**Self-propelled pallet stretch wrapper**

**Who and why**
- Warehouses and shippers buy it from packaging dealers. Their loads stand where they were packed, so the wrapper drives to each load and round it, winding on stretch film.
- One person drives it between loads and starts it.
- Dealers' fitters repair it on site with ordinary trade parts.

**Loads and film**
- Loads from 800 x 800 to 1,200 x 1,000 mm, up to 1.8 m high with their pallet.
- Film must grip at least 50 mm of a 144 mm high pallet.
- Film rolls: 500 mm wide, 76 mm core, up to 250 mm across and 20 kg.
- Film must be stretched to at least three times its length. Pull on the machine: up to 150 N.

**Driving and energy**
- At least 12 m/min among people; 70 m/min on straights in closed-off areas.
- 24 V on board; up to 1,000 W drawn while wrapping.
- 50 loads per charge of 12 laps each; recharge within 10 hours from 100-240 V.

**Size and mass**
- Under 2.4 m high, for doorways.
- Parks in 2.0 x 1.6 m with a full roll.
- At most 380 kg without film, for goods lifts and tail lifts.

**Place and safety**
- Dry, level warehouse floors, IP20.
- EN 415-6; stop functions to PL d of ISO 13849-1; gaps at moving parts to ISO 13854 (25 mm finger, 100 mm hand).
- It must stop when it touches a person.

**Cost and making**
- 300 a year. Factory cost aim: EUR 5,000.
- We are a sheet-metal and welding shop with lathes. Our press brake takes 2.5 m, and plate up to 8 mm.
- At most EUR 8,000 for product-specific tools.

**Design reasoning**

**What a lap round a pallet asks**

1. **Forces.** I estimate 320 kg for the machine, 64 kg of it in the film carriage. Rolling takes 340 kg x 9.81 x 0.02 = 67 N with a full roll. Film pull adds 150 N, so traction needs 217 N. The lift carries (64 + 20) kg x 9.81 = 824 N.

2. **Following the load: a feeler wheel, no steering motor.** Motor steering with scanners would follow the load without touching it. It needs a further drive and safety-rated sensors, which weigh on the EUR 5,000 aim. Instead a 295 mm rubber wheel rolls along the load on an arm of 820 mm that is fixed to the steering post. A spring turns the steering toward the load. With the wheels 30 degrees in, it gives 4.9 N/mm x 112 mm x 75 mm = 41 N m, or 50 N at the feeler. An oil damper slows the swing.

3. **Rear drive, free front wheels.** A driven front wheel would put motor and brake torque into a steering that only this spring governs. So a bought 500 W transaxle with differential drives two 250 mm rear wheels, and a pair of 160 mm wheels steers. It gives 2 x 19 N m / 0.125 m = 304 N against 217 N. Two hub motors would need a second driver.

4. **Batteries as counterweight.** The carriage hangs behind the rear axle: 64 kg x 230 mm + 20 kg x 430 mm = 23 kg m. Two 31 kg batteries stand 429 mm ahead of it: 27 kg m. They hold 24 V x 100 Ah x 0.8 = 1.9 kWh. I estimate 22 Wh per load, so 50 loads take 1.1 kWh. Blocks of 60 Ah would hold 1.15 kWh and leave nothing for ageing. A second pair of 100 Ah would bring the machine to 382 kg.

**Getting film from pallet to load top**

5. **One fixed mast.** The 2.4 m doorway allows it, so nothing telescopes. The mast is a 3 mm steel channel, 150 x 170 mm and 1,840 mm long, folded in one piece. Two U-rails are welded behind it. Lift travel is 1,500 mm.

6. **Closed roller chain.** A strap only pulls up, and a carriage that hangs up could then drop. A closed 08B chain moves it both ways, and breaks at about 18 kN, almost 22 times the load. A 200 W worm gear motor gives 1,100 N against 824 N, with a spring-applied brake. The sprocket's shaft has a bearing on each side of the chain; carried by the gearbox alone, it would see twice the bending. If the chain breaks, a sprung pawl drops into a rack on the mast. A strength sum and a drop test for both are still due.

7. **Guiding.** The overhang loads the guide wheels with (196 N x 420 mm + 628 N x 220 mm) / 390 mm = 565 N per pair, measured from the chain's pull. That is 283 N per wheel, an eighth of the 6001 bearing's static rating of 2.36 kN. The wheels are acetal, to run without grease near film and cartons; how far a parked load flattens them must be calculated.

**Stretching without pulling on the load**

8. **Geared rollers, not a braked roll.** With a brake, the whole stretching force would pull on the load and tip light cartons. Two rubber-covered 80 mm rollers are geared 68 to 20 instead, so the film leaves 3.4 times as long. A 250 W motor gives 6.6 N m / 0.040 m = 165 N, and 82 m/min of film. A roller on a sprung dancer arm takes up the changes at each corner, and its sensor sets the feed.

9. **Threading.** A closed door carries two rollers that press no nip but lead the film round the slow roller. It folds down 90 degrees, and a safety switch watches it.

**Working among people**

10. **Touch and stop.** A pressure-sensitive edge covers a hoop of 2 mm spring steel that slides back 120 mm. At 15 m/min the brake needs 0.25² / (2 x 1.9) = 16 mm, plus 13 mm for 50 ms of delay. A safety mat under the carriage protects feet.

11. **Stop circuit.** Emergency stop, edge, mat and door switch go to a safety relay that drops two contactors; none of it passes the controller board. The relay also trips above 15 m/min. A key frees higher speeds, forward only.

12. **Gaps.** The carriage passes the mast's foot at 28 mm and the control box at 103 mm. Its hood passes the lamps at 104 mm or more, but its cable bracket passes the spot lamp at only 81 mm.

**How each family is made, at 300 a year**

- **Chassis, mast, carriage:** S235, laser-cut, folded and welded. The pan is 8 mm, the thickest plate that our press brake folds; 12 mm pieces stay flat. Most threads are tapped after welding.
- **Lid:** 3 mm ABS, vacuum formed. An injection mould would cost several times the tool budget. The walls have 3 degrees of draft, and holes and vents are cut afterwards.
- **Other covers:** 2 mm steel, which needs no tools.
- **Pins, posts, journals:** turned, in free-cutting steel or, where load is high, C45. Those that get welded are S235 or S355.
- **Gears:** C45, turned and hobbed.
- **Tiller head and paddles:** PA12, sintered from powder, again without a mould.
- **Bought:** gear motors, drivers, batteries, charger, wheels, bearings, chain, dampers, safety parts, screen, lamps.

**Cables**

- Battery leads are 16 mm², with a fuse in the link, a rubber boot on each post and a lockable isolator.
- Harnesses rise inside the mast, tied to five cross bars that keep them off the chain.
- The carriage cable runs down an outside duct and through a cable carrier of 90 mm radius.
- The tiller cable crosses its hinge on the hinge's axis.

**Assembly**

1. Weld and coat the frames.
2. Fit transaxle, rear wheels, steering, feeler and bumper to the chassis.
3. Bolt on the mast, then the electrics plate and lift drive.
4. Build the carriage on a bench and lower it into the rails from the top.
5. Fit the cap with the idler; thread and close the chain.
6. Fit duct, lamps, control box, charger, batteries, covers and tiller.
7. Load a roll and test every stop.

For service, the lid comes off four screws, and all units on the electrics plate face forward.

**Check against the brief**

| Target | Verdict |
|---|---|
| Loads 1.8 m high | Met: film reaches 2,072 mm at the upper limit switch |
| 50 mm grip on pallet | Missed: 56 mm at the lower limit switch, less what the film narrows as it stretches. Stretched this far, I expect it to narrow by more than the spare 6 mm at each edge, so it must leave the carriage lower. Only 38 mm is left under the mat there, so the last roller must lean to lead the film down; its angle has to be found by trial |
| Load sizes | To be tested: I expect the flank to pass the corners of an 800 x 800 load at only 42 mm |
| Roll of 20 kg | Met: lift 1,100 N against 824 N; at 250 mm across, it clears the open door by 325 - 125 - 138 = 62 mm |
| Three times the length | Met by gearing: 3.4 |
| 150 N film pull | Traction met, 304 N against 217 N; stability to be tested, as about 330 N should lift the nose |
| Speeds | Met for steady running: 15 m/min, and 70 m/min on straights, to which the board holds it; the drive could reach 78. After a corner, at full film pull, only 304 - 217 = 87 N is left to speed up 340 kg, or 0.26 m/s²; whether that regains 70 m/min within one side of a load, and at what power, has to be worked out |
| 24 V, 1,000 W | 24 V met. Power to be tested: at 78 m/min, with a full roll going up at full film pull, I expect 930 W for the motors and 100 W for brakes, contactors and lamps, or 1,030 W. So the board holds the machine to 70 m/min. About 200 W of the motors' share lifts the carriage, and the rest falls with the speed: 730 W x 70 / 78 + 200 W + 100 W = 955 W |
| 50 loads, 10 h recharge | To be tested; 80 Ah / 12 A = 6.7 h plus the final phase. The charger's order must name 100-240 V, which its entry in the model doesn't |
| Height | Met only with the carriage down: 2.18 m. Fully raised, its hood stands at 2.46 m, so it must come down before a doorway; the board must block driving by tiller until the lift motor's pulses, counted from the lower limit switch, show the hood below the mast's top, which still lets the carriage clear a tail lift's slope |
| Parking | Met: 1.77 x 1.37 m with the steering sprung in to its buffer, which leaves 230 mm each way for the new edges and the longer arm |
| 380 kg | About 320 kg, to be weighed; ballast and new edges may add 60 kg at most |
| IP20 | Missed: the open arch in the skirt admits a 12.5 mm probe, so the terminals need a cover, whose shape round the leads has to be worked out. The lid's vents are 8 mm slots, as 20 mm ones would admit the probe too |
| Finger and hand gaps | Met at the control box, 103 mm, and for a finger at the mast's foot, 28 mm. Met between the hood and the beacon and spot lamp, some 2 m up: 105 mm, and 104 with the spot lamp tilted fully down. For this both stand about 25 mm forward, the beacon on a plate; with the beacon screwed straight to the mast and the spot lamp on a narrower arm, the hood would pass them at 80 and 77 mm. Missed between the spot lamp and the cable carrier's bracket, which stands 23 mm ahead of the hood: 104 - 23 = 81 mm, so this lamp must stand another 20 mm forward. Missed at the rails (3 mm), at the transaxle's case (16 mm) and, for a hand, at the mast's foot (28 mm) and the upper limit switch (60 mm): pressure-sensitive strips on the carriage's upper and lower edges must stop the lift before it catches a finger or a hand, and their shape and wiring have to be worked out |
| EN 415-6, PL d | Not shown: PL d needs a calculation for each stop function from its parts' failure rates, and the machine an assessment against EN 415-6, with tests |
| Stop on touching a person | Missed at the flanks, the feeler and the rear, which have no safety edge; the front hoop and the mat are to be tested. The flanks, the rear and a guard ahead of the feeler need edges too, yielding 60 mm or more, as tight corners and ballast lengthen the stop to about 48 mm. On the load side these don't fit in the 42 mm, so the feeler arm must be longer, and its length and spring have to be worked out anew |
| Trade parts for repair | Met for drives, bearings, chain, road wheels and switches; missed for the controller board, the cut mat and the wearing parts that we make ourselves, such as roller covers, gears and the carriage's wheels, all of which dealers must stock |
| Cost and tools | Not costed, so both aims stay open until quotes are in; the lid's forming tool is the main one |

**What I trade away**

- Nobody may stand at the load during a cycle, and goods may not overhang far. The buyer must be asked about both limits; his answer isn't in yet.
- With a full roll at the top, I expect tipping at 2.1 m/s² backward; the brake gives 1.9. A tilt test must confirm it. That is too close: ballast must go low into the nose, its mass set by the test within the 60 kg left; it lengthens the stop slightly.
- With the wheels hard over, the bumper uses 108 of its 120 mm. With 60 kg of ballast the stop is 9% longer and takes about 118. The 2 mm left don't cover the brake's spread, so the rods' travel must grow or the 15 m/min come down toward 12, and the bumper must be tested with the ballast in.
- The bumper doesn't cover the higher speeds, so these need a closed-off area.

The model that follows doesn't have these yet: the doorway interlock, the charger's input voltage, the bumper's reserve, the leaning roller, the spot lamp's further 20 mm, the terminals' cover, the carriage's strips, the further edges and the feeler's guard with the longer arm, and the ballast. Its release waits for all of them.

design.py (build123d, millimetres) builds the pieces and their assembly, and ends with product, the parts list, where each made piece names the folder of its shop programs. Its other words: bodies: what moves as one, the first standing still; joins: how the copies of a body hold; joints: a tree, each at 0 in the pose drawn; stops: copies that meet at the end of a range; loops: pins that close a linkage; couples: gears, screws, belts and cables; rolls: how it runs on the floor; springs: their two ends; cables: drawn only; order: each copy with the way it comes from, and how far; show: about six seconds of the product at work; along: threaded on before the wire is fixed; yearly: how many are made in a year; spec: the ratings, loads, sizes and flows of such a product; drives: what moves each axis; tools: tool points with their payload. Part 1 of 6:

FILE: design.py
"""Self-propelled pallet stretch wrapper. The nose points to -y, the load stands on the -x side, the origin lies on the floor under the steering axis."""
import math
from functools import cache

from build123d import *


SKIN, SHEET, PLATE, HEAVY, THICK = 2, 3, 5, 8, 12  # stock thicknesses
BEND_R = {SKIN: 2, SHEET: 3, PLATE: 5, HEAVY: 10}  # inside radius by thickness
CLEAR = {3: 3.4, 4: 4.5, 5: 5.5, 6: 6.6, 8: 9, 10: 11, 12: 13.5}  # clearance holes
COARSE = {3: 0.5, 4: 0.7, 5: 0.8, 6: 1, 8: 1.25, 10: 1.5, 12: 1.75, 16: 2}  # thread pitches
CLINCH = {4: (5.4, 7.9, 2), 6: (8.7, 11, 4)}  # self-clinching nuts: hole, body and its height
KEY_W, KEY_L, SPROCKET_KEY_L, AXLE_KEY_L, KEY_SEAT, KEY_HUB = 6, 18, 28, 40, 3.5, 2.8  # DIN 6885 on a 20 mm shaft
SHAFT, SLIDE_FIT, PRESS_FIT, LEAD_IN, THREAD_RELIEF = 20, 0.1, 0.016, 0.5, 3.5  # a bearing seat is N7
B6001, B6204, B6205 = (12, 28, 8), (20, 47, 14), (25, 52, 15)  # bore, outside, width
WASHER_T, DOWEL_FIT = 2, 0.02  # ISO 7093 M8; dowel holes are reamed this much under size
SPACER_D, SPACER_H, HOOK_Z, HOOK_D, HOOK_W = 20, 36, 29, 14, 8  # stop posts, spacers and spring posts
SENSOR_D, SENSOR_L, SENSOR_GAP = 12, 50, 2  # M12 x 1 barrel sensors

# Chassis
PAN_X, PAN_Y0, PAN_Y1, PAN_Z = 296, 147, 515, 55
PAN_SIDE, PAN_FRONT, DECK = 222, 200, 262  # top edges of the pan's walls
FLOOR = PAN_Z + HEAVY
SPINE_X, NOSE_Y, NOSE_Z, SPINE_TOP = 45, -45, 275, 380
CAP_X, CAP_Y0, CAP_TOP = 51, -68, SPINE_TOP + HEAVY
BRIDGE_X, BRIDGE_FLANGE, BRIDGE_Y1, AXLE_SEAT = 145, 197, 815, 180
BATTERY = (172, 330, 220)  # 12 V 100 Ah block with M8 terminals
BATTERY_X, BATTERY_Y, POLE_X, POLE_Y, POLE_D, POLE_H = 149, 331, 45, 135, 22, 12
BATTERY_PLAY, BATTERY_TOP = 3, FLOOR + BATTERY[2]  # all round in its frame, for a block that is sold at 2 either way
TIE_X, TIE_L, BATTERY_BAR = 243, 245, 25
BOOT, BOOT_SNOUT, BOOT_WAYS = (28, 22, 3), (10, 15, 28), {(-1, -1): 90, (1, -1): 90, (-1, 1): 180, (1, 1): 40}  # each post's rubber boot, and the way its lead leaves
LINK_FUSE, LINK_FUSE_AT = (55, 22, 24, 5), (127, BATTERY_TOP + 14)  # on the battery bar
ISOLATOR_AT, ISOLATOR_D, ISOLATOR_DEPTH, ISOLATOR_STUDS, ISOLATOR_SCREWS = (450, BATTERY_TOP + POLE_H), 44, 50, 16, [(-32, 0), (32, 0)]  # in the skirt, on the load side
WELD_NUT, WELD_NUT_COLLAR = (19, 10), (14.8, 1.4)  # DIN 929 M12

# Rear axle
AXLE_Y, REAR_D, REAR_W, REAR_X, REAR_HUB = 760, 250, 70, 235, 60
AXLE_Z = REAR_D / 2
AXLE_MOTOR_Y, AXLE_GEARS_X, ENCODER, ENCODER_X = -78, (82, 132), (58, 28), -102
AXLE_BOLTS = [(sx * 174, AXLE_Y + sy * 38) for sx in (-1, 1) for sy in (-1, 1)]

# Steering
STEER, STEER_IN, STEER_OUT = -30, -50, 45  # as it stands; full lock toward the load, 5 degrees past the tightest corner, and away from it
HOUSING_D, HOUSING_FLANGE, HOUSING_PCD, HOUSING_Z = 64, 100, 83, 272
HOUSING_TOP = CAP_TOP + HEAVY
POST_D, POST_FLATS, POST_TOP, LEVER_Z = 30, 20, 444, 406
LEVER_R, LEVER_W, SPRING_ARM, STOP_R, STOP_ARM = 80, 28, 150, 65, STEER - STEER_IN  # its two arms' angles from +x
ANCHOR_Y, TILLER_LEAD, OUTER_STOP_R = 490, (0, 70), 62
CORNER_R, CORNER_ANGLE, CORNER_SLOT, CORNER_STEER = 68, 115, 4, -46  # the corner switch, its setting each way, and the steering angle that trips it
LOCK_BUFFER, LOCK_X, LOCK_LUG_W = (30, 30), 60, 36  # the rubber stop at full lock
DAMPER_AT, DAMPER_SPIGOT, DAMPER_DEAD, DAMPER_STROKE = (35, 255), 14, 85, 100  # shut, a damper is DAMPER_DEAD longer than its stroke
DAMPER_TUBE, DAMPER_PIN, DAMPER_EYE, DAMPER_NECK = (18, 42), 8, (16, 10), 20  # the tube's length is without the stroke; the rod is as thick as the pins
HEAD_W, HEAD_Y0, HEAD_Y1, HEAD_Z0, HEAD_Z1, SPIGOT_L, HORN_Y, HORN_R = 50, -156, 35, 61, 126, 24, -80, 20
FRONT_D, FRONT_W, FRONT_X, FRONT_HUB, FRONT_AXLE = 160, 40, 88, 46, 25
FRONT_Z = FRONT_D / 2

# Feeler
ARM_W, ARM_H, TUBE_WALL, TUBE_R = 50, 30, 2, 4  # the tiller is of the same tube
ARM_Z, ARM_REACH, ARM_OVER, ARM_LEVEL, ARM_SLOPE, ARM_ANGLE, ARM_BEND = 245, 820, 40, 470, 133, 20, 120
ARM_RUN = 2 * ARM_BEND * math.sin(math.radians(ARM_ANGLE)) + ARM_SLOPE * math.cos(math.radians(ARM_ANGLE))
ARM_RISE = 2 * ARM_BEND * (1 - math.cos(math.radians(ARM_ANGLE))) + ARM_SLOPE * math.sin(math.radians(ARM_ANGLE))
ARM_PATH = [ARM_OVER + ARM_LEVEL, (ARM_ANGLE, ARM_BEND), ARM_SLOPE, (-ARM_ANGLE, ARM_BEND), ARM_REACH + ARM_OVER - ARM_LEVEL - ARM_RUN]
SLEEVE_D, HUB_Z, HUB_L, HUB_BOLT, SLEEVE_L = 40, 200, 66, 214, 44
FEELER_D, FEELER_W, FEELER_RIM, FEELER_Z, FEELER_HUB = 295, 125, 150, 107, 100
SPINDLE_D, SPINDLE_TOP, SPINDLE_FLAT, FEELER_LIFT = 25, 395, 2, 80

# Tiller
TILLER_Y, TILLER_Z, TILLER_RISE, TILLER_ANGLE, TILLER_BEND, TILLER_END = -240, 175, 300, 58, 450, 180
TILLER_PATH = [TILLER_RISE, (TILLER_ANGLE, TILLER_BEND), TILLER_END]
TILLER_BOLTS, TILLER_SWING, CRUSH_D = (200, 252, 304), 60, 15  # swung down, the tiller clears the bumper by 12 at any lock and over its whole travel
PIVOT, STOP_PIN_R, STOP_PIN_ANGLE, FOOT_R, FOOT_TOP, FOOT_GAP = (-210, 140), 60, -15, 80, 335, 0.8
FOOT_HOOK, HEAD_HOOK, PIN_D = (-200, 228), (-42, 186), 16
FOOT_X = HEAD_W / 2 + FOOT_GAP + PLATE
PIN_HEAD = (24, 6)
TILLER_DAMPER_AT, TILLER_DAMPER_POST, TILLER_DAMPER_STROKE = (-44, 160), 22, 80  # it lies beside the spring, on the load side
RING_D, RING_WALL, RING_R, RING_FLAT, RING_TILT = 22, 1.5, 150, 130, 15
RING_PATH = [(RING_FLAT - ARM_W) / 2, (180, RING_R), RING_FLAT, (180, RING_R), (RING_FLAT - ARM_W) / 2]
GRIP_W, GRIP_H, GRIP_AXIS, GRIP_PLUG, GRIP_SCREW, THROTTLE_D = 52, 42, 92, 36, 20, 30
PADDLE_W, PADDLE_SPAN, PADDLE_SWING = 38, 76, 25

# Bumper
HOOP_R, HOOP_Y, HOOP_TAIL, HOOP_Z, HOOP_H, EDGE_T = 305, -135, 90, 50, 75, 10
HOOP_END, HOOP_TAB, HOOP_BEND, HOOP_TONGUE = -20, 242, 8, 30  # the tongues that the rods push on
ROD_X, ROD_Z, ROD_D, ROD_PLAY, BUMPER_TRAVEL, GUIDE_D, GUIDE_END = 258, 100, 16, 0.2, 120, 25, 175
TAB_Y, ROD_BUSH, ROD_BUSH_FLANGE = 360, (ROD_D, 22, 16), (28, 3)  # each rod's rear bearing
TAB_SCREWS, ROD_END = [(TAB_Y, z) for z in (95, 155)], TAB_Y + THICK / 2 + ROD_BUSH_FLANGE[1]

# Body covers
BODY_X, BODY_Y0, BODY_Y1, BODY_R = PAN_X + SKIN, -75, 588, 60
SKIRT_Z, SKIRT_TOP, ARCH_Z, ARCH_X, ARCH_Y, REAR_CUT, SKIRT_END = 200, 355, 266, 128, 215, 276, 130
SKIRT_SCREWS, SKIRT_EAR = [(290, 211), (TAB_Y, 245), (460, 211)], (40, 260)  # the ear of the pan behind the middle one
LID_Z, LID_WALL, LID_DRAFT, LID_TILT, LID_EDGE = 335, 3, 3, 2.5, 14
SHOULDER_Z, BEVEL_H, BEVEL_SIDE, BEVEL_FRONT, BEVEL_REAR, TOP_R = 468, 105, 88, 70, 12, 26
TRAY_SIZE, TRAY_Y, TRAY_DEPTH, TRAY_SLOPE = (320, 250), -65, 9, 22
LID_SCREWS = [(y, 345) for y in (60, 490)]
VENT_W, VENT_STEP, VENTS = 8, 16, [((135, 378), 30, 75), ((285, 418), LID_TILT, 175)]  # sets of three slots, too narrow for a 12.5 mm probe: the middle one's front end, slope and length
TAIL_X, TAIL_Y0, TAIL_Y1, TAIL_LIP = 205, 620, 814, 24  # the carriage passes covers and foot at 28 or more, a finger's room by ISO 13854
TAIL_TOP = {-1: 498, 1: 548}  # the cable carrier's loop hangs over the cover on the load side
TAIL_SCREWS = [(TAIL_X + 14, y) for y in (655, 790)]

# Mast
MAST_X, MAST_Y0, MAST_Y1, MAST_BEVEL, MAST_TOP = 75, 620, 790, 20, 2110
FOOT_PLATE_X, FOOT_PLATE_Y0, MAST_Z = 275, 585, DECK + HEAVY
MAST_BOLTS = [(sx * 106, y) for sx in (-1, 1) for y in (622, 762)]
RAIL_W, RAIL_H, RAIL_WALL, RAIL_Z = 50, 25, 4, 100
RAIL_Y, RAIL_Y1 = MAST_Y1 + RAIL_W / 2, MAST_Y1 + RAIL_W
MAST_TIES, MAST_TIE_Y = [700 + 430 * k for k in range(3)], (720, 750)  # between the chain's runs
STAY_D, STAY_X, STAY_Z, STAY_R = 20, 215, 605, 50
STAY_Y = MAST_Y0 - PLATE - STAY_D / 2
STAY_PATH = [STAY_Z - MAST_Z - STAY_R, (90, STAY_R), 2 * (STAY_X - STAY_R), (90, STAY_R), STAY_Z - MAST_Z - STAY_R]
STAY_BOLTS = [(x, 635) for x in (-32, 32)]
CAP_SCREWS, CAP_SIDE = [(RAIL_Y + dy, MAST_TOP - 18) for dy in (-11, 11)], MAST_X + SHEET + 0.5
BUFFER_D, BUFFER_H = 25, 20
DUCT_X, DUCT_Y, DUCT_W, DUCT_H, DUCT_Z0, DUCT_Z1 = -120, 636, 34, 36, 555, 1572
DUCT_LUGS = [1528 - 205 * k for k in range(5)]
DUCT_SCREW_Y, HOSE_Z, CABLE_Y, SPOT_GLAND_Z, GLAND_D = 690, 1643, 668, 2075, 20
DUCT_SCREWS = [(DUCT_SCREW_Y, z) for z in DUCT_LUGS]
CARRIER_R, CARRIER_END, CARRIER_FLOOR, CARRIER_BORE = 90, (26, 24, 36), 6, 14  # the cable carrier's bend, 7.5 diameters of its cable, and its end brackets
CARRIER_Z, CARRIER_SCREWS = (1365, 610), (8, 28)  # undersides of the fixed and the moving bracket; their screws above these
CARRIER_Y = DUCT_Y + SKIN + CARRIER_FLOOR + CARRIER_BORE / 2
CABLE_LUG_Y = CARRIER_Y + 2 * CARRIER_R + CARRIER_FLOOR + CARRIER_BORE / 2
HARNESS_Z, HARNESS_D, LEAD_D, ARC_LEAD_Z, LIMIT_LEAD_Z = 310, 40, 12, 2055, 1930  # holes for cables
HARNESS_BARS, HARNESS_BAR_Y = [515 + 320 * k for k in range(5)], CABLE_Y + 7  # mast ties on edge, between the cables and the chain
CABLE_TIE, CABLE_TIE_LOOP, CABLE_TIE_HOLE = (4.8, 1.3), (42, 21), 6  # its strap, and the room that it shuts in

# Lift
PITCH, ROLLER, CHAIN_INNER, CHAIN_W, CHAIN_H, LINKS, TEETH = 12.7, 8.51, 7.75, 17, 11.8, 286, 17  # ISO 606 08B-1
SPROCKET_R = PITCH / 2 / math.sin(math.pi / TEETH)
LIFT_Y, LIFT_Z, LIFT_SPAN, LIFT = 735, 335, (LINKS - TEETH) / 2 * PITCH, 1500
CHAIN_Y = LIFT_Y + SPROCKET_R
LIFT_FLANGE, LIFT_BOLTS = ((-88, 52), (-56, 56)), [(y, z) for y in (-77, 41) for z in (-45, 45)]
SPROCKET_HUB, SPROCKET_KEY_X, GEARBOX_X = (-3.6, 24.4), 9, (MAST_X + HEAVY + 9, MAST_X + HEAVY + 87)  # from the chain's plane
LIFT_MOTOR_AT, LIFT_MOTOR_D, LIFT_MOTOR_TOP, LIFT_BRAKE_L = (-32, 50), 76, 177, 32
OUTBOARD_FLANGE, OUTBOARD_BOLTS, OUTBOARD_RING = (113, 60, 12), [(0, -45), (0, 45)], (28.2, 2.3, 31)  # UCFL204; its inner ring's outside, start and length
JACK_X, JACK_BAR, IDLER_HUB, IDLER_SHAFT_L = 52, 30, 20, 136
COMB_ROLLERS = range(6, 10)  # the chain's rollers that lie in the carriage's comb
FLAG_Y, FLAG_Z, FLAG_LEAD, LIMIT_Y, KEEPER_Z = 764, 480, 8, 772, 430  # a limit switch trips FLAG_LEAD before its buffer
KEEPER_Y, KEEPER_H, KEEPER_BLOCK = (CHAIN_Y - CHAIN_H / 2 - 0.3, CHAIN_Y + CHAIN_H / 2 + 1.5), 46, 12  # the walls of its groove, its height, and what lies behind the groove
KEEPER_SCREWS = [(783, KEEPER_Z + dz) for dz in (-13, 13)]
RACK_Y, RACK_X, RACK_Z0, RACK_Z1, RACK_PITCH, RACK_WINDOW = 752, 18, 400, 2000, 25, (19, 16)
PAWL_PIVOT, PAWL_TIP, PAWL_TAIL, PAWL_BITE, PAWL_FREE = (810, 515), (764, 466), (52, 14), 16, 5  # the tail's length and half its height
PAWL_FINGER, PAWL_HOOK, PAWL_SPRING_X = (CHAIN_Y + CHAIN_H / 2 + 3, LIFT_Z + 12 * PITCH), (802, 578), 17
GUARD_Y0, GUARD_Y1, GUARD_TOP, GUARD_LIP, GUARD_X, IDLER_GUARD = 684, 786, 386, 24, 47, (12, 46, 1997)  # the last: inside face, half its width, lower edge
GUARD_SCREWS = [(x, GUARD_TOP - 14) for x in (-35, 35)]

# Control box and lamps
BOX_Y0, BOX_Y1, BOX_Z0, BOX_Z1, BOX_DEPTH, BOX_LIP = 500, 740, 1300, 1695, 108, 20  # the carriage passes over 100 behind it, a hand's room by ISO 13854
BOX_Y, PANEL_X = (BOX_Y0 + BOX_Y1) / 2, MAST_X + BOX_DEPTH
BOX_SCREWS = [(y, z) for y in (660, 720) for z in (1335, 1600)]
PANEL_SCREWS = [(y, z) for y in (BOX_Y0 + 30, BOX_Y1 - 30) for z in (BOX_Z0 + 12, BOX_Z1 - 12)]
SCREEN_CUT, SCREEN_Z, SCREEN_BEZEL = (192, 138), 1575, 14  # cut-out of a 7 inch panel
SCREEN_SCREWS = [(sy * (SCREEN_CUT[0] / 2 + 7), sz * (SCREEN_CUT[1] / 2 + 7)) for sy in (-1, 1) for sz in (-1, 1)]
BUTTON_HOLE = 22.3  # IEC 60947-5-1, 22 mm
BUTTONS = {"start": (560, 1355), "reset": (620, 1355), "release": (680, 1355), "key": (680, 1413), "speed": (630, 1413), "stop": (575, 1413)}
BOARD_SIZE, BOARD_T, BOARD_Z, STANDOFF = (180, 110), 1.6, 1515, 10
BOARD_HOLES = [(sx * (BOARD_SIZE[0] / 2 - 5), sy * (BOARD_SIZE[1] / 2 - 5)) for sx in (-1, 0, 1) for sy in (-1, 1)]
BOARD_PLUGS = {"Harness": (-48, 45), "Relay": (-17, 45), "Upper limit": (15, 45), "Arc lamp": (29, 45), "Spot lamp": (41, 45), "Beacon": (53, 45), "Screen": (68, 45),
               "start": (-66, -46), "key": (20, -46)}  # connectors
ARC_LAMP, ARC_PIVOT, ARC_TILT, YOKE_Z = (150, 100, 70), (562, 2125), 20, (2000, 2095)
YOKE_SCREWS = [(x, 2020) for x in (-45, 45)]
SPOT_LAMP, SPOT_PIVOT, SPOT_TILT, SPOT_SETTING = (120, 54, 72), (655, 2007), 32, 8  # the spot falls 2 m ahead of the bumper; a slot sets the tilt so far each way
SPOT_AT, SPOT_SCREWS, SPOT_SLOT_R = (-187, 2, -28), [(-30, 0), (30, 0)], 34  # the middle of the lamp's top, from the pivot before it is tilted
BEACON, BEACON_AT = (115, 148, 68), (680, 2051)  # the hood passes over 100 behind both lamps, but the cable carrier's bracket only 81 behind the spot lamp
BEACON_SCREWS = [(dy, -85) for dy in (-40, 40)]
BEACON_HOLES = [(BEACON_AT[0] + dy, BEACON_AT[1] - 111) for dy in (-20, 40)]  # for the beacon's plate, below its foot

# Electrics behind the batteries
TRAY_X, TRAY_FOOT, TRAY_Y0, TRAY_Y1, TRAY_TOP, TRAY_WINDOW = 235, 115, 568, 608, 550, ((-50, 50), (286, 345))
TRAY_SCREWS, MOTOR_LEADS_Y = [(x, 598) for x in (-95, 95)], 540
UNITS = {"Traction driver": ((150, 80, 50, 5), (0, 508)), "Lift driver": ((90, 70, 36, 5), (152, 508)), "Film driver": ((90, 70, 36, 5), (-152, 508)),
         "Contactor 1": ((56, 56, 52, 5), (100, 405)), "Contactor 2": ((56, 56, 52, 5), (190, 405)), "Safety relay": ((125, 70, 45, 25), (-150, 405)),
         "Main fuse": ((70, 30, 34, 5), (165, 325)), "Terminal strip": ((150, 45, 36, 25), (-145, 320))}  # size and number of terminals; x and z on the plate
UNIT_EAR = 7
CHARGER, CHARGER_AT, EARTH_AT = (160, 62, 105, 5), (-166, 716), (-108, 680)

# Film carriage at the bottom of its travel
BACK_Y, BACK_X0, BACK_X1, BASE_Z, TOP_Z, BACK_LIP, BASE_NOTCH = RAIL_Y1 + 7, -98, 126, 55, 720, 35, 15  # the cable carrier hangs beside the back, and through the notch
BASE_TOP, TOP_TOP = BASE_Z + HEAVY, TOP_Z + HEAVY
CHEEK_X, CHEEK_Y, CHEEK_Z0, CHEEK_Z1, GUIDE_Z = 48, 793, RAIL_Z + BUFFER_H, MAST_TOP - BUFFER_H - LIFT, (160, 550)
GUIDE_WHEEL_D, GUIDE_WHEEL_W, STUD_COLLAR = 41, 15, 4
SIDE_WHEEL_D, SIDE_COLLAR, SIDE_Z, SIDE_SETTING = 64, (18, 15), (220, 425), 3  # these wheels run on the rails' webs; slots set them so far each way
SIDE_X = MAST_X - RAIL_WALL - SIDE_WHEEL_D / 2 - 0.2
PAWL_PLAY, MAT_T = 0.5, 25
PAWL_X = CHEEK_X - PLATE - PAWL_PLAY - THICK
PAWL_LUG_X = PAWL_X - PAWL_PLAY - PLATE
HOOD_X0, HOOD_X1, HOOD_Y0, HOOD_Y1, HOOD_Z0, HOOD_Z1, HOOD_R = -165, 160, 843, 1100, 717, 955, 22
HOOD_SCREWS = [(y, TOP_Z + HEAVY / 2) for y in (930, 1010)]
HOOD_PLUG, PLUG_D = (1046, 851), 16
BACK_SCREWS = [(x, BACK_Y + 25) for x in (-55, 108)]
ROLLER_Y, SLOW_X, FAST_X, ROLLER_D, ROLLER_TUBE, ROLLER_Z0, ROLLER_Z1 = 990, 45, -80, 80, (70, 3), 78, 691
JOURNAL_D, JOURNAL_PLUG, JOURNAL_COLLAR, JOURNAL_SUNK, FLOAT = 65, 20, 3, 10, 0.5  # the roller reaches down over its lower bearing
SEAT_FLANGE, SEAT_BOSS, SEAT_PCD, SEAT_H, SEAT_T, SEAT_PILOT = 84, 58, 71, 20, 6, 40
MODULE, PINION_TEETH, WHEEL_TEETH, GEAR_W, BACKLASH, GEAR_Z = 2.5, 20, 68, 22, 0.2, 731  # 3.4 to 1 stretches the film by 240%
MESH_FAST, MESH_SLOW = MODULE * PINION_TEETH, MODULE * (PINION_TEETH + WHEEL_TEETH) / 2
MOTOR_ANGLE = math.degrees(math.acos((MESH_FAST ** 2 + (SLOW_X - FAST_X) ** 2 - MESH_SLOW ** 2) / (2 * MESH_FAST * (SLOW_X - FAST_X))))
MOTOR_AT = (FAST_X + MESH_FAST * math.cos(math.radians(MOTOR_ANGLE)), ROLLER_Y - MESH_FAST * math.sin(math.radians(MOTOR_ANGLE)))
MOTOR_D, MOTOR_PILOT, MOTOR_PCD, MOTOR_Z = 80, 60, 76, TOP_TOP + SPACER_H + PLATE
MOTOR_POSTS = [(-116, 1038), (-8, 902), (-52, 1054)]
IDLE_D, IDLE_Z0, IDLE_L, IDLE_SHAFT, IDLE_END = 32, 74, 633, 15, 4
DOOR_X0, DOOR_X1, DOOR_Y, DOOR_LIP, DOOR_GAP, DOOR_HINGE, DOOR_LATCH = -128, 138, 1061, 32, 2, (1044, 100), 668
WRAP_X, WRAP_Y = ((SLOW_X + FAST_X) / 2, SLOW_X + (SLOW_X - FAST_X) / 2), 978  # the door's rollers lay the film 145 degrees round the slow roller
NIP_GUARD_Y, NIP_GUARD_FOOT, NIP_GAP, NIP_SCREWS = 933, 908, 5, [(-45, 919), (75, 919)]
DOOR_Z0, DOOR_TOP_LIP, DOOR_NOTCH = 88, 20, (-8, 4.5)  # the door's lower edge, its top flange, and the notch about its stop
SILL_H, SILL_FOOT, SILL_SCREWS = 18, 26, [(x, DOOR_Y + 18) for x in (-70, 80)]
PILLAR, PILLAR_Y, DOOR_SENSOR_Z, DOOR_STOP_Z, DOWEL = (16, 40), 1036, 620, 560, 8
PILLAR_X = (DOOR_X0 - DOOR_GAP - PILLAR[0] / 2, DOOR_X1 + DOOR_GAP + PILLAR[0] / 2)
PILLAR_SCREWS = [(x, PILLAR_Y + dy) for x in PILLAR_X for dy in (-10, 10)]
DOOR_BUFFERS = [(DOOR_X0 + 18, 1115), (DOOR_X1 - 18, 1115)]
HINGE_PILOT, HINGE_SHAFT, HINGE_SQUARE, HINGE_SCREWS = 17, 13, 9, (26, 48)  # friction hinge; its screws stand so far above the axis
HINGE_BOSS = (20, 32)  # width and height of the plate that takes each hinge's square
PLUNGER_THREAD, PLUNGER_TRAVEL, PLUNGER_NUT = 26, 8, 8
DANCER_AT, DANCER_ARM, DANCER_ANGLE, DANCER_ARM_W, DANCER_SWING, DANCER_D = (-105, 902), 80, 175, 30, 30, 16
DANCER_STOP_H = IDLE_Z0 - BASE_TOP  # the film passes over the stops
BUSH, BUSH_FLANGE, DANCER_END_PLAY = (12, 18, 8), (24, 3), 0.8
CAM_Z, CAM_HOOK, CAM_R, CAM_FLATS, DANCER_ANCHOR = 738, 36, (26, 30), 9, (60, BACK_Y + 25)
CAM_SENSOR_ANGLE, PHOTOCELL_AT, TAB_H = 105, (-145, 1068), 14
FILM_AT, FILM_D, FILM_W, CORE_BORE, CORE_D, CORE_L, CORE_Z = (325, 1190), 104, 500, 76, 88, 510, 75  # 3 inch core, 500 mm film; its edge comes down to 80, which is 64 below the top of a pallet
FILM_SPINDLE, MANDREL_TUBE, MANDREL_Z, CORE_HUB_L, CORE_CONE, FILM_PLATE_R = 25, (40, 3), 420, 50, 30, 72
MANDREL_TOP, LINING, BRAKE_WASHER, BRAKE_SPRING_L, BRAKE_STUD = MANDREL_Z + CORE_HUB_L + CORE_CONE, (60, 100, 3), (13, 37, 3), 30, (12, 60)  # the roll's brake
GRIP_BALL, GRIP_BALL_Z = (12, 16, 1.5), CORE_Z + 20  # ball plungers in the lower hub, and how far the ball stands out
FEED_AT, DOOR_LEAD, MAT_LEAD, LEAD_TUBE = (-144, 868), (-148, 1000), (108, 897), (16, 1.5)  # cable holes, and the tube for the mat's lead
CARRIAGE_STRIP, STRIP_AT = (78, 45, 36, 13), (65, 947)  # terminals on the motor plate

# Circlips of the carriage's wheels, DIN 471 12 and DIN 472 28
EXTERNAL_CIRCLIP_T = 1  # ring thickness
EXTERNAL_CIRCLIP_LUG = 3.3  # height of the lugs, across the ring
EXTERNAL_CIRCLIP_B = 1.8  # ring's width opposite the gap
EXTERNAL_CIRCLIP_HOLE = 1.7  # plier holes
EXTERNAL_CIRCLIP_WIDE = 3.4  # width of a lug, along the ring
EXTERNAL_CIRCLIP_GROOVE = 11.5  # groove diameter
EXTERNAL_CIRCLIP_GAP = 3.3  # gap between the lugs, fitted
INTERNAL_CIRCLIP_T = 1.2  # ring thickness
INTERNAL_CIRCLIP_LUG = 4.8  # height of the lugs, across the ring
INTERNAL_CIRCLIP_B = 2.9  # ring's width opposite the gap
INTERNAL_CIRCLIP_HOLE = 2  # plier holes
INTERNAL_CIRCLIP_GROOVE = 29.4  # groove diameter
INTERNAL_CIRCLIP_GAP = 5.4  # gap between the lugs, fitted
WHEEL_LIP, WHEEL_GROOVE = (GUIDE_WHEEL_W - B6001[2]) / 2, (INTERNAL_CIRCLIP_GROOVE, 1.3)
STUD_SEAT = [(B6001[0], B6001[2]), (EXTERNAL_CIRCLIP_GROOVE, 1.1), (B6001[0], 2)]


X, Y, Z = Vector(1, 0, 0), Vector(0, 1, 0), Vector(0, 0, 1)
SIDES = (-1, 1)


def at_x(x):
    return Plane.YZ.offset(x)


def at_y(y):
    return Plane.XZ.offset(-y)


def at_z(z):
    return Plane.XY.offset(z)


def polar(r, angle, about=(0, 0)):
    return about[0] + r * math.cos(math.radians(angle)), about[1] + r * math.sin(math.radians(angle))


def circle_of(d, count, first=0, about=(0, 0)):
    return [polar(d / 2, first + 360 * k / count, about) for k in range(count)]


def facing(point, axis=Z, x_dir=None):
    """A place at point whose z points along axis."""
    return Plane(point, x_dir=x_dir or (Y if abs(Vector(axis).X) > 0.9 else X), z_dir=axis).location


def block(xs, ys, zs, mode=Mode.ADD):
    """Adds or cuts the box between these limits."""
    with Locations(tuple(sum(pair) / 2 for pair in (xs, ys, zs))):
        Box(*(abs(b - a) for a, b in (xs, ys, zs)), mode=mode)


def bosses(plane, points, d, length, mode=Mode.ADD):
    """Adds cylinders that start on the plane; a negative length goes against its normal."""
    with Locations(*[plane.location * Pos(*p, length / 2) for p in points]):
        Cylinder(d / 2, abs(length), mode=mode)


def holes(plane, points, d, depth=None):
    """Drills from the plane along its normal, or right through both ways."""
    bosses(plane if depth else plane.offset(-2500), points, d, depth or 5000, Mode.SUBTRACT)


def tapped(plane, points, d, depth):
    """Blind tapped holes along the plane's normal, drilled three pitches and more past the thread."""
    holes(plane, points, d, depth)
    holes(plane, points, d - COARSE[d], depth + math.copysign(math.ceil(3 * COARSE[d]), depth))


def outline(plane, *corners):
    """A sketch through corners (x, y) or (x, y, radius)."""
    with BuildSketch(plane) as sketch:
        with BuildLine():
            Polyline(*[c[:2] for c in corners], close=True)
        make_face()
        for x, y, radius in (c for c in corners if len(c) == 3):
            fillet(sketch.vertices().sort_by_distance((x, y, 0))[0], radius)
    return Sketch([f if f.normal_at().dot(plane.z_dir) > 0 else -f for f in sketch.sketch.faces()])


def rounded(plane, us, vs, radius):
    return outline(plane, (us[0], vs[0], radius), (us[1], vs[0], radius), (us[1], vs[1], radius), (us[0], vs[1], radius))


def slot(plane, a, b, width):
    with BuildSketch(plane) as sketch:
        with Locations(((a[0] + b[0]) / 2, (a[1] + b[1]) / 2)):
            SlotCenterToCenter(math.dist(a, b), width, rotation=math.degrees(math.atan2(b[1] - a[1], b[0] - a[0])))
    return sketch.sketch


def arc_slot(plane, centre, r, first, last, width):
    with BuildSketch(plane) as sketch:
        SlotArc(Edge.make_three_point_arc(*[polar(r, a, centre) for a in (first, (first + last) / 2, last)]), width)
    return sketch.sketch


def folded(plane, t, *corners):
    """The section of a sheet whose right-hand face runs through corners; a third number is a rolled bend's inside radius."""
    points = [Vector(*c[:2]) for c in corners]
    ways = [(b - a).normalized() for a, b in zip(points, points[1:])]
    right, left = [], []
    for corner, p, a, b in zip(corners, points, ways[:1] + ways, ways + ways[-1:]):
        q, turn, r = p + Z.cross(a + b) * (t / (1 + a.dot(b))), a.cross(b).Z, corner[2] if len(corner) == 3 else BEND_R[t]
        right.append((p.X, p.Y, r + t * (turn > 0)) if abs(turn) > 1e-6 else (p.X, p.Y))
        left.append((q.X, q.Y, r + t * (turn < 0)) if abs(turn) > 1e-6 else (q.X, q.Y))
    return outline(plane, *right, *left[::-1])


def turned(steps, bore=(), z=0, edge=LEAD_IN):
    """Half the section of a piece about z. steps and bore are (diameter, length) from z upward, or (diameter, length, diameter) for a cone; edges that stand out are broken."""
    def stairs(rows):
        points, level = [], z
        for d, length, *cone in rows:
            points += [p for p in (Vector(d / 2, level), Vector((cone or [d])[0] / 2, level + length)) if p not in points]
            level += length
        return points
    outside = stairs(steps)
    ring = outside + (stairs(bore)[::-1] or [Vector(0, outside[-1].Y), Vector(0, z)])
    points = []
    for a, p, b in zip(ring[-1:] + ring, ring, ring[1:] + ring[:1]):
        broken = p.X > 0 and (p - a).cross(b - p).Z > 0 and min((a - p).length, (b - p).length) > 2 * edge > 0
        points += [p + (a - p).normalized() * edge, p + (b - p).normalized() * edge] if broken else [p]
    return outline(Plane.XZ, *[(p.X, p.Y) for p in points])


def tube_stations(moves):
    """The places along a tube that starts on +x and bends toward +y. moves are straight lengths and (angle, radius)."""
    places = [Location()]
    for move in moves:
        if isinstance(move, tuple):
            side = math.copysign(move[1], move[0])
            places += [places[-1] * Pos(0, side) * Rot(0, 0, move[0] * share) * Pos(0, -side) for share in (0.5, 1)]
        else:
            places.append(places[-1] * Pos(move, 0))
    return places


def tube_path(moves):
    points, edges = [p.position for p in tube_stations(moves)], []
    for move in moves:
        edges.append(Edge.make_three_point_arc(*points[:3]) if isinstance(move, tuple) else Edge.make_line(*points[:2]))
        points = points[2 if isinstance(move, tuple) else 1:]
    return Wire(edges)


def round_tube(d, wall):
    with BuildSketch(Plane.YZ) as sketch:
        Circle(d / 2)
        Circle(d / 2 - wall, mode=Mode.SUBTRACT)
    return sketch.sketch


def flat_tube():
    with BuildSketch(Plane.YZ) as sketch:
        RectangleRounded(ARM_H, ARM_W, TUBE_R)
        RectangleRounded(ARM_H - 2 * TUBE_WALL, ARM_W - 2 * TUBE_WALL, TUBE_R - TUBE_WALL, mode=Mode.SUBTRACT)
    return sketch.sketch


def channel(width, depth, wall):
    """Its back lies on y = 0 and its flanges point to +y."""
    w = width / 2
    return outline(Plane.XY, (-w, 0), (w, 0), (w, depth), (w - wall, depth), (w - wall, wall), (wall - w, wall), (wall - w, depth), (-w, depth))


def flatted(plane, d, across):
    """A round with two flats, which face along the plane's y."""
    with BuildSketch(plane) as sketch:
        Circle(d / 2)
        Rectangle(2 * d, across, mode=Mode.INTERSECT)
    return sketch.sketch


def squared(plane, d, across):
    """A round with four flats."""
    with BuildSketch(plane) as sketch:
        Circle(d / 2)
        Rectangle(across, across, mode=Mode.INTERSECT)
    return sketch.sketch


def hexagon(z, across):
    with BuildSketch(at_z(z)) as sketch:
        RegularPolygon(across / 2, 6, major_radius=False)
    return sketch.sketch


def shaft_keyway(z, length):
    """Cuts the seat of a round-ended key, centred at z, into the +y side of a 20 mm shaft."""
    half = (length - KEY_W) / 2
    extrude(slot(at_y(SHAFT / 2 - KEY_SEAT), (0, z - half), (0, z + half), KEY_W), amount=-KEY_W, mode=Mode.SUBTRACT)


def keyed_bore():
    holes(Plane.XY, [(0, 0)], SHAFT)
    block((-KEY_W / 2, KEY_W / 2), (0, SHAFT / 2 + KEY_HUB), (-200, 200), Mode.SUBTRACT)


def gear_outline(teeth):
    """Involute teeth, 20 degrees, with a tooth on +x."""
    pitch = MODULE * teeth / 2
    base, root, tip = pitch * math.cos(math.radians(20)), pitch - 1.25 * MODULE, pitch + MODULE
    involute = lambda r: math.tan(a := math.acos(min(base / r, 1))) - a
    half = lambda r: math.degrees((math.pi * MODULE / 2 - BACKLASH) / (2 * pitch) + involute(pitch) - involute(r))
    low, step = root + 0.36 * MODULE, 360 / teeth
    foot = min(half(low) + math.degrees(0.34 * MODULE / root), step / 2 - 0.1)
    radii = [low + (tip - low) * k / 5 for k in range(6)]
    with BuildSketch() as sketch:
        with BuildLine():
            for a in (k * step for k in range(teeth)):
                for s in SIDES:
                    Spline(*[polar(r, a + s * half(r)) for r in radii])
                    ThreePointArc(polar(low, a + s * half(low)), polar(root + 0.11 * MODULE, a + s * (0.68 * half(low) + 0.32 * foot)), polar(root, a + s * foot))
                ThreePointArc(polar(tip, a - half(tip)), polar(tip, a), polar(tip, a + half(tip)))
                ThreePointArc(polar(root, a + foot), polar(root, a + step / 2), polar(root, a + step - foot))
        make_face()
    return sketch.sketch


# ---- Chassis: welded from 8 mm plate

def make_pan():
    bend, x = HEAVY + BEND_R[HEAVY], PAN_X - HEAVY
    with BuildPart() as pan:
        extrude(folded(at_y(PAN_Y0 + bend), HEAVY, (-PAN_X, PAN_SIDE), (-PAN_X, PAN_Z), (PAN_X, PAN_Z), (PAN_X, PAN_SIDE)), amount=PAN_Y0 - PAN_Y1 + 2 * bend)
        extrude(folded(at_x(bend - PAN_X), HEAVY, (PAN_Y0, PAN_FRONT), (PAN_Y0, PAN_Z), (PAN_Y1, PAN_Z), (PAN_Y1, DECK)), amount=2 * (PAN_X - bend))
        for s in SIDES:  # the sides reach past the corners
            block((s * x, s * PAN_X), (PAN_Y0, PAN_Y1), (PAN_Z + bend + HEAVY, PAN_SIDE))
        ear_y0, ear_y1 = (TAB_Y + s * SKIRT_EAR[0] / 2 for s in SIDES)
        for side in (-PAN_X, x):
            extrude(outline(at_x(side), (ear_y0, PAN_SIDE), (ear_y1, PAN_SIDE), (ear_y1, SKIRT_EAR[1], 10), (ear_y0, SKIRT_EAR[1], 10)), amount=HEAVY)
        holes(at_y(PAN_Y0), [(s * ROD_X, ROD_Z) for s in SIDES], GUIDE_D, -HEAVY)
        holes(at_x(0), SKIRT_SCREWS, 6)
        holes(at_x(0), TAB_SCREWS, CLEAR[6])
        holes(at_z(PAN_Z), [(s * TIE_X, BATTERY_Y) for s in SIDES], 8, HEAVY)
    return pan.part


def make_spine():
    y0, y1, corner = PAN_Y0 + HEAVY, PAN_Y1 - HEAVY, BEND_R[HEAVY] + 2
    with BuildPart() as spine:
        extrude(outline(Plane.YZ, (NOSE_Y, NOSE_Z + HEAVY), (y0, NOSE_Z + HEAVY, 4), (y0, FLOOR + corner), (y0 + corner, FLOOR), (y1 - corner, FLOOR), (y1, FLOOR + corner),
                        (y1, SPINE_TOP), (NOSE_Y, SPINE_TOP)), amount=HEAVY)
        for zs in ((115, 215), (270, 335)):  # windows for the battery bar and the harness
            extrude(rounded(Plane.YZ, (BATTERY_Y - 100, BATTERY_Y + 100), zs, 20), amount=HEAVY, mode=Mode.SUBTRACT)
    return spine.part


def make_nose_plate():
    with BuildPart() as plate:
        extrude(rounded(Plane.XY, (-CAP_X - HEAVY, CAP_X + HEAVY), (NOSE_Y - 6, PAN_Y0), 10), amount=HEAVY)
        holes(Plane.XY, [(0, 0)], HOUSING_D + 0.3)
        holes(Plane.XY, [TILLER_LEAD], LEAD_D)
    return plate.part


def outer_stop():
    """The post that the lever's spring arm meets at full lock away from the load."""
    return polar(OUTER_STOP_R, SPRING_ARM + STEER_OUT - STEER + math.degrees(math.asin((LEVER_W + SPACER_D) / 2 / OUTER_STOP_R)))


def make_spine_cap():
    y1, ear = PAN_Y1 - HEAVY, LOCK_X + LOCK_LUG_W / 2 + 6
    with BuildPart() as cap:
        extrude(outline(Plane.XY, (-CAP_X, CAP_Y0, 10), (ear, CAP_Y0, 10), (ear, -30, 10), (CAP_X, 10, 20), (CAP_X, y1, 10), (-CAP_X, y1, 10)), amount=HEAVY)
        holes(Plane.XY, [(0, 0)], HOUSING_D + 0.3)
        holes(Plane.XY, circle_of(HOUSING_PCD, 4, 45) + [outer_stop(), (0, ANCHOR_Y)], 8)
        holes(Plane.XY, [DAMPER_AT], DAMPER_SPIGOT + 0.2)
        extrude(arc_slot(Plane.XY, (0, 0), CORNER_R, CORNER_ANGLE - CORNER_SLOT, CORNER_ANGLE + CORNER_SLOT, SENSOR_D + 0.4), amount=HEAVY, mode=Mode.SUBTRACT)
    return cap.part


def make_buffer_lug():
    half, z = LOCK_LUG_W / 2, LEVER_Z + THICK / 2
    with BuildPart() as lug:
        extrude(outline(Plane.XZ, (-half, CAP_TOP), (half, CAP_TOP), (half, z + half, 10), (-half, z + half, 10)), amount=HEAVY)
        holes(Plane.XZ, [(0, z)], 8)
    return lug.part


def damper_post(height):
    with BuildPart() as post:
        revolve(turned([(DAMPER_SPIGOT, HEAVY - 1), (SPACER_D, height)], z=1 - HEAVY), Axis.Z)
        tapped(at_z(height), [(0, 0)], 6, -14)
    return post.part


def make_damper_post():
    return damper_post(LEVER_Z + THICK - CAP_TOP)


def make_tiller_damper_post():
    return damper_post(TILLER_DAMPER_POST)


def make_axle_bridge():
    x = BRIDGE_X - HEAVY
    with BuildPart() as bridge:
        extrude(folded(at_y(PAN_Y1), HEAVY, (-BRIDGE_FLANGE, AXLE_SEAT), (-x, AXLE_SEAT), (-x, DECK - HEAVY), (x, DECK - HEAVY), (x, AXLE_SEAT), (BRIDGE_FLANGE, AXLE_SEAT)), amount=PAN_Y1 - BRIDGE_Y1)
        extrude(rounded(at_z(DECK), (-MAST_X - 5, MAST_X + 5), (MAST_Y1 - 3, BRIDGE_Y1 + 10), 3), amount=-HEAVY, mode=Mode.SUBTRACT)  # the rails pass here
        holes(Plane.XY, AXLE_BOLTS, CLEAR[10])
        holes(Plane.XY, MAST_BOLTS, WELD_NUT_COLLAR[0])  # these centre the DIN 929 weld nuts
        extrude(slot(at_z(DECK), (-30, MOTOR_LEADS_Y), (30, MOTOR_LEADS_Y), 26), amount=-HEAVY, mode=Mode.SUBTRACT)  # motor and brake leads
    return bridge.part


def make_bumper_tab():
    """It carries a bumper rod's rear bush, and is screwed to the pan's side once the rod runs freely."""
    reach, r, screws = PAN_X - HEAVY - ROD_X, 17, [z - ROD_Z for _, z in TAB_SCREWS]
    with BuildPart() as tab:
        extrude(outline(at_y(-THICK / 2), (-r, -r, 12), (reach, -r), (reach, screws[1] + 12), (reach - 22, screws[1] + 12, 6), (-r, r - 6, 12)), amount=-THICK)
        holes(Plane.XZ, [(0, 0)], ROD_BUSH[1])
        tapped(at_x(reach), [(0, z) for z in screws], 6, -14)
    return tab.part


def make_battery_bar():
    w = BATTERY_BAR
    with BuildPart() as bar:
        extrude(outline(Plane.YZ, (0, 0), (w, 0), (w, SHEET), (SHEET, SHEET), (SHEET, w), (0, w)), amount=TIE_X + 14, both=True)
        holes(Plane.XY, [(s * TIE_X, (w + SHEET) / 2) for s in SIDES], CLEAR[8])
        holes(Plane.XZ, [(x, z - BATTERY_TOP) for x, z in ear_screws(LINK_FUSE, LINK_FUSE_AT)], 4)
    return bar.part


def make_electrics_plate():
    """Its units face forward, so a driver reaches every terminal once the isolator is open and the lid is off; the posts below wear boots."""
    low, shoulder, top = MAST_Z + 14, SHOULDER_Z, TRAY_X - 23
    with BuildPart() as plate:
        extrude(folded(Plane.YZ, SKIN, (TRAY_Y0, TRAY_TOP), (TRAY_Y0, MAST_Z), (TRAY_Y1, MAST_Z)), amount=TRAY_FOOT, both=True)
        extrude(outline(at_y(TRAY_Y0), (-TRAY_X, low, 10), (TRAY_X, low, 10), (TRAY_X, shoulder, 10), (top, TRAY_TOP, 10), (-top, TRAY_TOP, 10), (-TRAY_X, shoulder, 10)), amount=-SKIN)
        holes(Plane.XY, TRAY_SCREWS, CLEAR[6])
        extrude(rounded(at_y(TRAY_Y0), *TRAY_WINDOW, 12), amount=-SKIN, mode=Mode.SUBTRACT)  # the leads to the mast
        holes(at_y(0), [p for name in UNITS for p in unit_screws(name)], CLINCH[4][0])
    return plate.part


def ear_screws(size, middle):
    return [(middle[0] + s * (size[0] / 2 + UNIT_EAR), middle[1]) for s in SIDES]


def unit_screws(name):
    return ear_screws(*UNITS[name])


# ---- Steering

def make_steering_housing():
    length, (_, seat, width) = HOUSING_TOP - HOUSING_Z, B6205
    with BuildPart() as housing:
        revolve(turned([(HOUSING_D, length - HEAVY), (HOUSING_FLANGE, HEAVY)], [(seat - PRESS_FIT, width), (seat - 6, length - 2 * width), (seat - PRESS_FIT, width)]), Axis.Z)
        holes(Plane.XY, circle_of(HOUSING_PCD, 4, 45), CLEAR[8])
    return housing.part


def make_steering_post():
    """z is the height above the floor; the lever sits on a square, and the cross bolt lies along y."""
    flats_top = LEVER_Z + THICK - 1
    with BuildPart() as post:
        revolve(turned([(FRONT_AXLE - SLIDE_FIT, SPIGOT_L), (POST_D - SLIDE_FIT, HOUSING_Z - HEAD_Z1), (B6205[0], flats_top - HOUSING_Z), (16, POST_TOP - flats_top)], z=HEAD_Z1 - SPIGOT_L), Axis.Z)
        for s in SIDES:
            block((-POST_D, POST_D), (s * POST_FLATS / 2, s * POST_D), (LEVER_Z - 1, flats_top), Mode.SUBTRACT)
            block((s * POST_FLATS / 2, s * POST_D), (-POST_D, POST_D), (LEVER_Z - 1, flats_top), Mode.SUBTRACT)
        holes(at_y(0), [(0, HUB_BOLT)], 10.1)
    return post.part


def post_spacer(length, bore):
    """The post's nut clamps both inner rings through these, so that it doesn't load the balls."""
    with BuildPart() as spacer:
        revolve(turned([(32, length)], [(bore, length)]), Axis.Z)
    return spacer.part


def make_bearing_spacer():
    return post_spacer(HOUSING_TOP - HOUSING_Z - 2 * B6205[2], 26)


def make_lever_spacer():
    return post_spacer(LEVER_Z - HOUSING_TOP, B6205[0] + 0.2)


def make_steering_lever():
    """The flag beside the spring arm covers the corner switch from CORNER_STEER to full lock. Round the smallest load, 800 x 800, the steering stays under 45 degrees."""
    flag = CORNER_ANGLE + STEER - CORNER_STEER
    with BuildPart() as lever:
        bosses(Plane.XY, [(0, 0)], 50, THICK)
        for end in (polar(STOP_R, STOP_ARM), polar(LEVER_R, SPRING_ARM)):
            extrude(slot(Plane.XY, (0, 0), end, LEVER_W), amount=THICK)
        extrude(outline(Plane.XY, (0, 0), (*polar(LEVER_R + 6, flag), 4), polar(LEVER_R + 6, SPRING_ARM)), amount=THICK)
        extrude(squared(Plane.XY, B6205[0] + 0.3, POST_FLATS + 0.3), amount=THICK, mode=Mode.SUBTRACT)
        holes(Plane.XY, [polar(LEVER_R, SPRING_ARM)], 8)
        holes(Plane.XY, [polar(STOP_R, STOP_ARM)], 6)
    return lever.part


def make_spacer():
    with BuildPart() as spacer:
        revolve(turned([(SPACER_D, SPACER_H)], [(8.5, SPACER_H)]), Axis.Z)
    return spacer.part


def make_spring_post():
    with BuildPart() as post:
        revolve(turned([(SPACER_D, HOOK_Z - HOOK_W / 2), (HOOK_D, HOOK_W), (SPACER_D, SPACER_H - HOOK_Z - HOOK_W / 2)], [(8.5, SPACER_H)], edge=0.3), Axis.Z)
    return post.part


def make_steering_head():
    """Its horn carries the tiller's hinge above the bumper."""
    nose, z = PIVOT[0] - HORN_R, PIVOT[1]
    with BuildPart() as head:
        extrude(outline(Plane.YZ, (HEAD_Y1, HEAD_Z0, 5), (HEAD_Y1, HEAD_Z1, 5), (HORN_Y, HEAD_Z1, 40), (nose, z + 26, HORN_R), (nose, z - 12, HORN_R), (HEAD_Y0, HEAD_Z0, 40)), amount=HEAD_W / 2, both=True)
        holes(at_x(0), [(0, FRONT_Z)], FRONT_AXLE)
        holes(at_x(0), [PIVOT, polar(STOP_PIN_R, STOP_PIN_ANGLE, PIVOT)], PIN_D)
        holes(at_z(HEAD_Z1), [(0, 0)], FRONT_AXLE, -SPIGOT_L - 1)
    return head.part


def make_spring_lug():
    (y, z), r = HEAD_HOOK, SPACER_D / 2
    with BuildPart() as lug:
        extrude(outline(Plane.YZ, (y - r - 18, HEAD_Z1), (y + r + 8, HEAD_Z1), (y + r, z + r, r - 1), (y - r, z + r, r - 1)), amount=-HEAVY)
        holes(Plane.YZ, [HEAD_HOOK], 8)
        holes(Plane.YZ, [TILLER_DAMPER_AT], DAMPER_SPIGOT + 0.2)
    return lug.part


def make_battery_frame():
    """It lies against the spine and the pan's walls. Its pocket is cut in one piece, and keeps the battery 7 or more from the spine, off the weld at its foot."""
    x, y = (size / 2 + BATTERY_PLAY for size in BATTERY[:2])
    with BuildPart() as frame:
        block((SPINE_X + HEAVY, TIE_X + 15), (PAN_Y0 + HEAVY, PAN_Y1 - HEAVY), (0, PLATE))
        extrude(rounded(Plane.XY, (BATTERY_X - x, BATTERY_X + x), (BATTERY_Y - y, BATTERY_Y + y), 3), amount=PLATE, mode=Mode.SUBTRACT)
        extrude(slot(Plane.XY, (BATTERY_X, BATTERY_Y), (TIE_X, BATTERY_Y), 13), amount=PLATE, mode=Mode.SUBTRACT)  # the tie rod passes here
    return frame.part

def make_front_axle():
    half = FRONT_X + FRONT_HUB / 2 - 0.5
    with BuildPart() as axle:
        revolve(turned([(SHAFT, FRONT_HUB - 0.5), (FRONT_AXLE - SLIDE_FIT, 2 * FRONT_X - FRONT_HUB), (SHAFT, FRONT_HUB - 0.5)], z=-half), Axis.Z)
        for s in SIDES:
            tapped(at_z(s * half), [(0, 0)], 8, -s * 18)
    return axle.part


# ---- Feeler

def make_feeler_arm():
    with BuildPart() as arm:
        sweep(flat_tube(), tube_path(ARM_PATH))
        holes(at_y(0), [(ARM_OVER, 0), (ARM_OVER + ARM_REACH, 0)], SLEEVE_D + 0.2)
        holes(Plane.XY, [(ARM_OVER + ARM_REACH, ARM_RISE)], CLEAR[8], ARM_W)  # the clamp screw
    return arm.part


def make_arm_hub():
    with BuildPart() as hub:
        revolve(turned([(SLEEVE_D, HUB_L)], [(POST_D, HUB_L)]), Axis.Z)
        holes(at_y(0), [(0, HUB_BOLT - HUB_Z)], 10.1)
    return hub.part


def make_spindle_sleeve():
    with BuildPart() as sleeve:
        revolve(turned([(SLEEVE_D, SLEEVE_L)], [(SPINDLE_D, SLEEVE_L)], z=-SLEEVE_L / 2), Axis.Z)
        holes(at_y(0), [(0, 0)], 8, -SLEEVE_D)
    return sleeve.part


def make_feeler_spindle():
    """z is the height above the floor. The ends of the flat, on +y, meet the clamp screw and limit the setting."""
    z0, screw = FEELER_Z - FEELER_HUB / 2 + 0.5, ARM_Z + ARM_RISE
    with BuildPart() as spindle:
        revolve(turned([(SHAFT, FEELER_HUB - 0.5), (SPINDLE_D - SLIDE_FIT, SPINDLE_TOP - FEELER_Z - FEELER_HUB / 2)], z=z0), Axis.Z)
        block((-SPINDLE_D, SPINDLE_D), (SPINDLE_D / 2 - SPINDLE_FLAT, SPINDLE_D), (screw - FEELER_LIFT - 4, screw + 4), Mode.SUBTRACT)
        tapped(at_z(z0), [(0, 0)], 8, 18)
        tapped(at_z(SPINDLE_TOP), [(0, 0)], 8, -18)
    return spindle.part


# ---- Tiller

def make_tiller_cheek():
    y0, y1, z0, play = TILLER_Y - ARM_H / 2 - PLATE, TILLER_Y + ARM_H / 2 + 3, TILLER_Z - 5, 0.3
    short = math.degrees(play / STOP_PIN_R)
    with BuildPart() as cheek:
        extrude(outline(Plane.YZ, (y0, z0), (PIVOT[0] - 24, z0, 6), (PIVOT[0] - 24, PIVOT[1] - FOOT_R, 30), (PIVOT[0] + FOOT_R, PIVOT[1] - FOOT_R, 70), (PIVOT[0] + FOOT_R, PIVOT[1] + 20, 25),
                        (FOOT_HOOK[0] + 24, FOOT_HOOK[1] - 22, 30), (FOOT_HOOK[0] + 24, FOOT_HOOK[1] + 22, 18), (y1, FOOT_HOOK[1] + 34, 10), (y1, FOOT_TOP, 8), (y0, FOOT_TOP)), amount=PLATE)
        extrude(arc_slot(Plane.YZ, PIVOT, STOP_PIN_R, STOP_PIN_ANGLE - TILLER_SWING + short, STOP_PIN_ANGLE - short, PIN_D + 2 * play), amount=PLATE, mode=Mode.SUBTRACT)
        holes(Plane.YZ, [PIVOT, FOOT_HOOK], PIN_D)
    return cheek.part


def make_tiller_web():
    with BuildPart() as web:
        block((PLATE - FOOT_X, FOOT_X - PLATE), (-PLATE, 0), (TILLER_Z - 5, FOOT_TOP))
        holes(Plane.XZ, [(0, z) for z in TILLER_BOLTS], CLEAR[8])
    return web.part


def hinge_pin(grip):
    """The shoulder is longer than the fork is wide, so the nut doesn't pinch the hinge."""
    with BuildPart() as pin:
        revolve(turned([PIN_HEAD, (PIN_D - SLIDE_FIT, grip + 0.5), (9.5, THREAD_RELIEF), (12, 18 - THREAD_RELIEF)], z=-PIN_HEAD[1]), Axis.Z)
    return pin.part


def make_tiller_pin():
    with BuildPart() as pin:
        add(hinge_pin(2 * FOOT_X))
        tapped(at_z(-PIN_HEAD[1]), [(0, 0)], 6, 14)  # the spring's pin carries the damper here
    return pin.part


def make_tiller_tube():
    end = tube_stations(TILLER_PATH)[-1] * Pos(-GRIP_SCREW, 0)
    with BuildPart() as tube:
        sweep(flat_tube(), tube_path(TILLER_PATH))
        holes(at_y(0), [(z - TILLER_Z, 0) for z in TILLER_BOLTS], CRUSH_D + 0.2)
        holes(Plane(end * Rot(-90, 0, 0)), [(0, 0)], CLEAR[4], ARM_H)
    return tube.part


def make_crush_sleeve():
    with BuildPart() as sleeve:
        extrude(round_tube(CRUSH_D, (CRUSH_D - CLEAR[8]) / 2), amount=ARM_H)
    return sleeve.part


def make_handle_ring():
    with BuildPart() as ring:
        sweep(round_tube(RING_D, RING_WALL), tube_path(RING_PATH))
    return ring.part
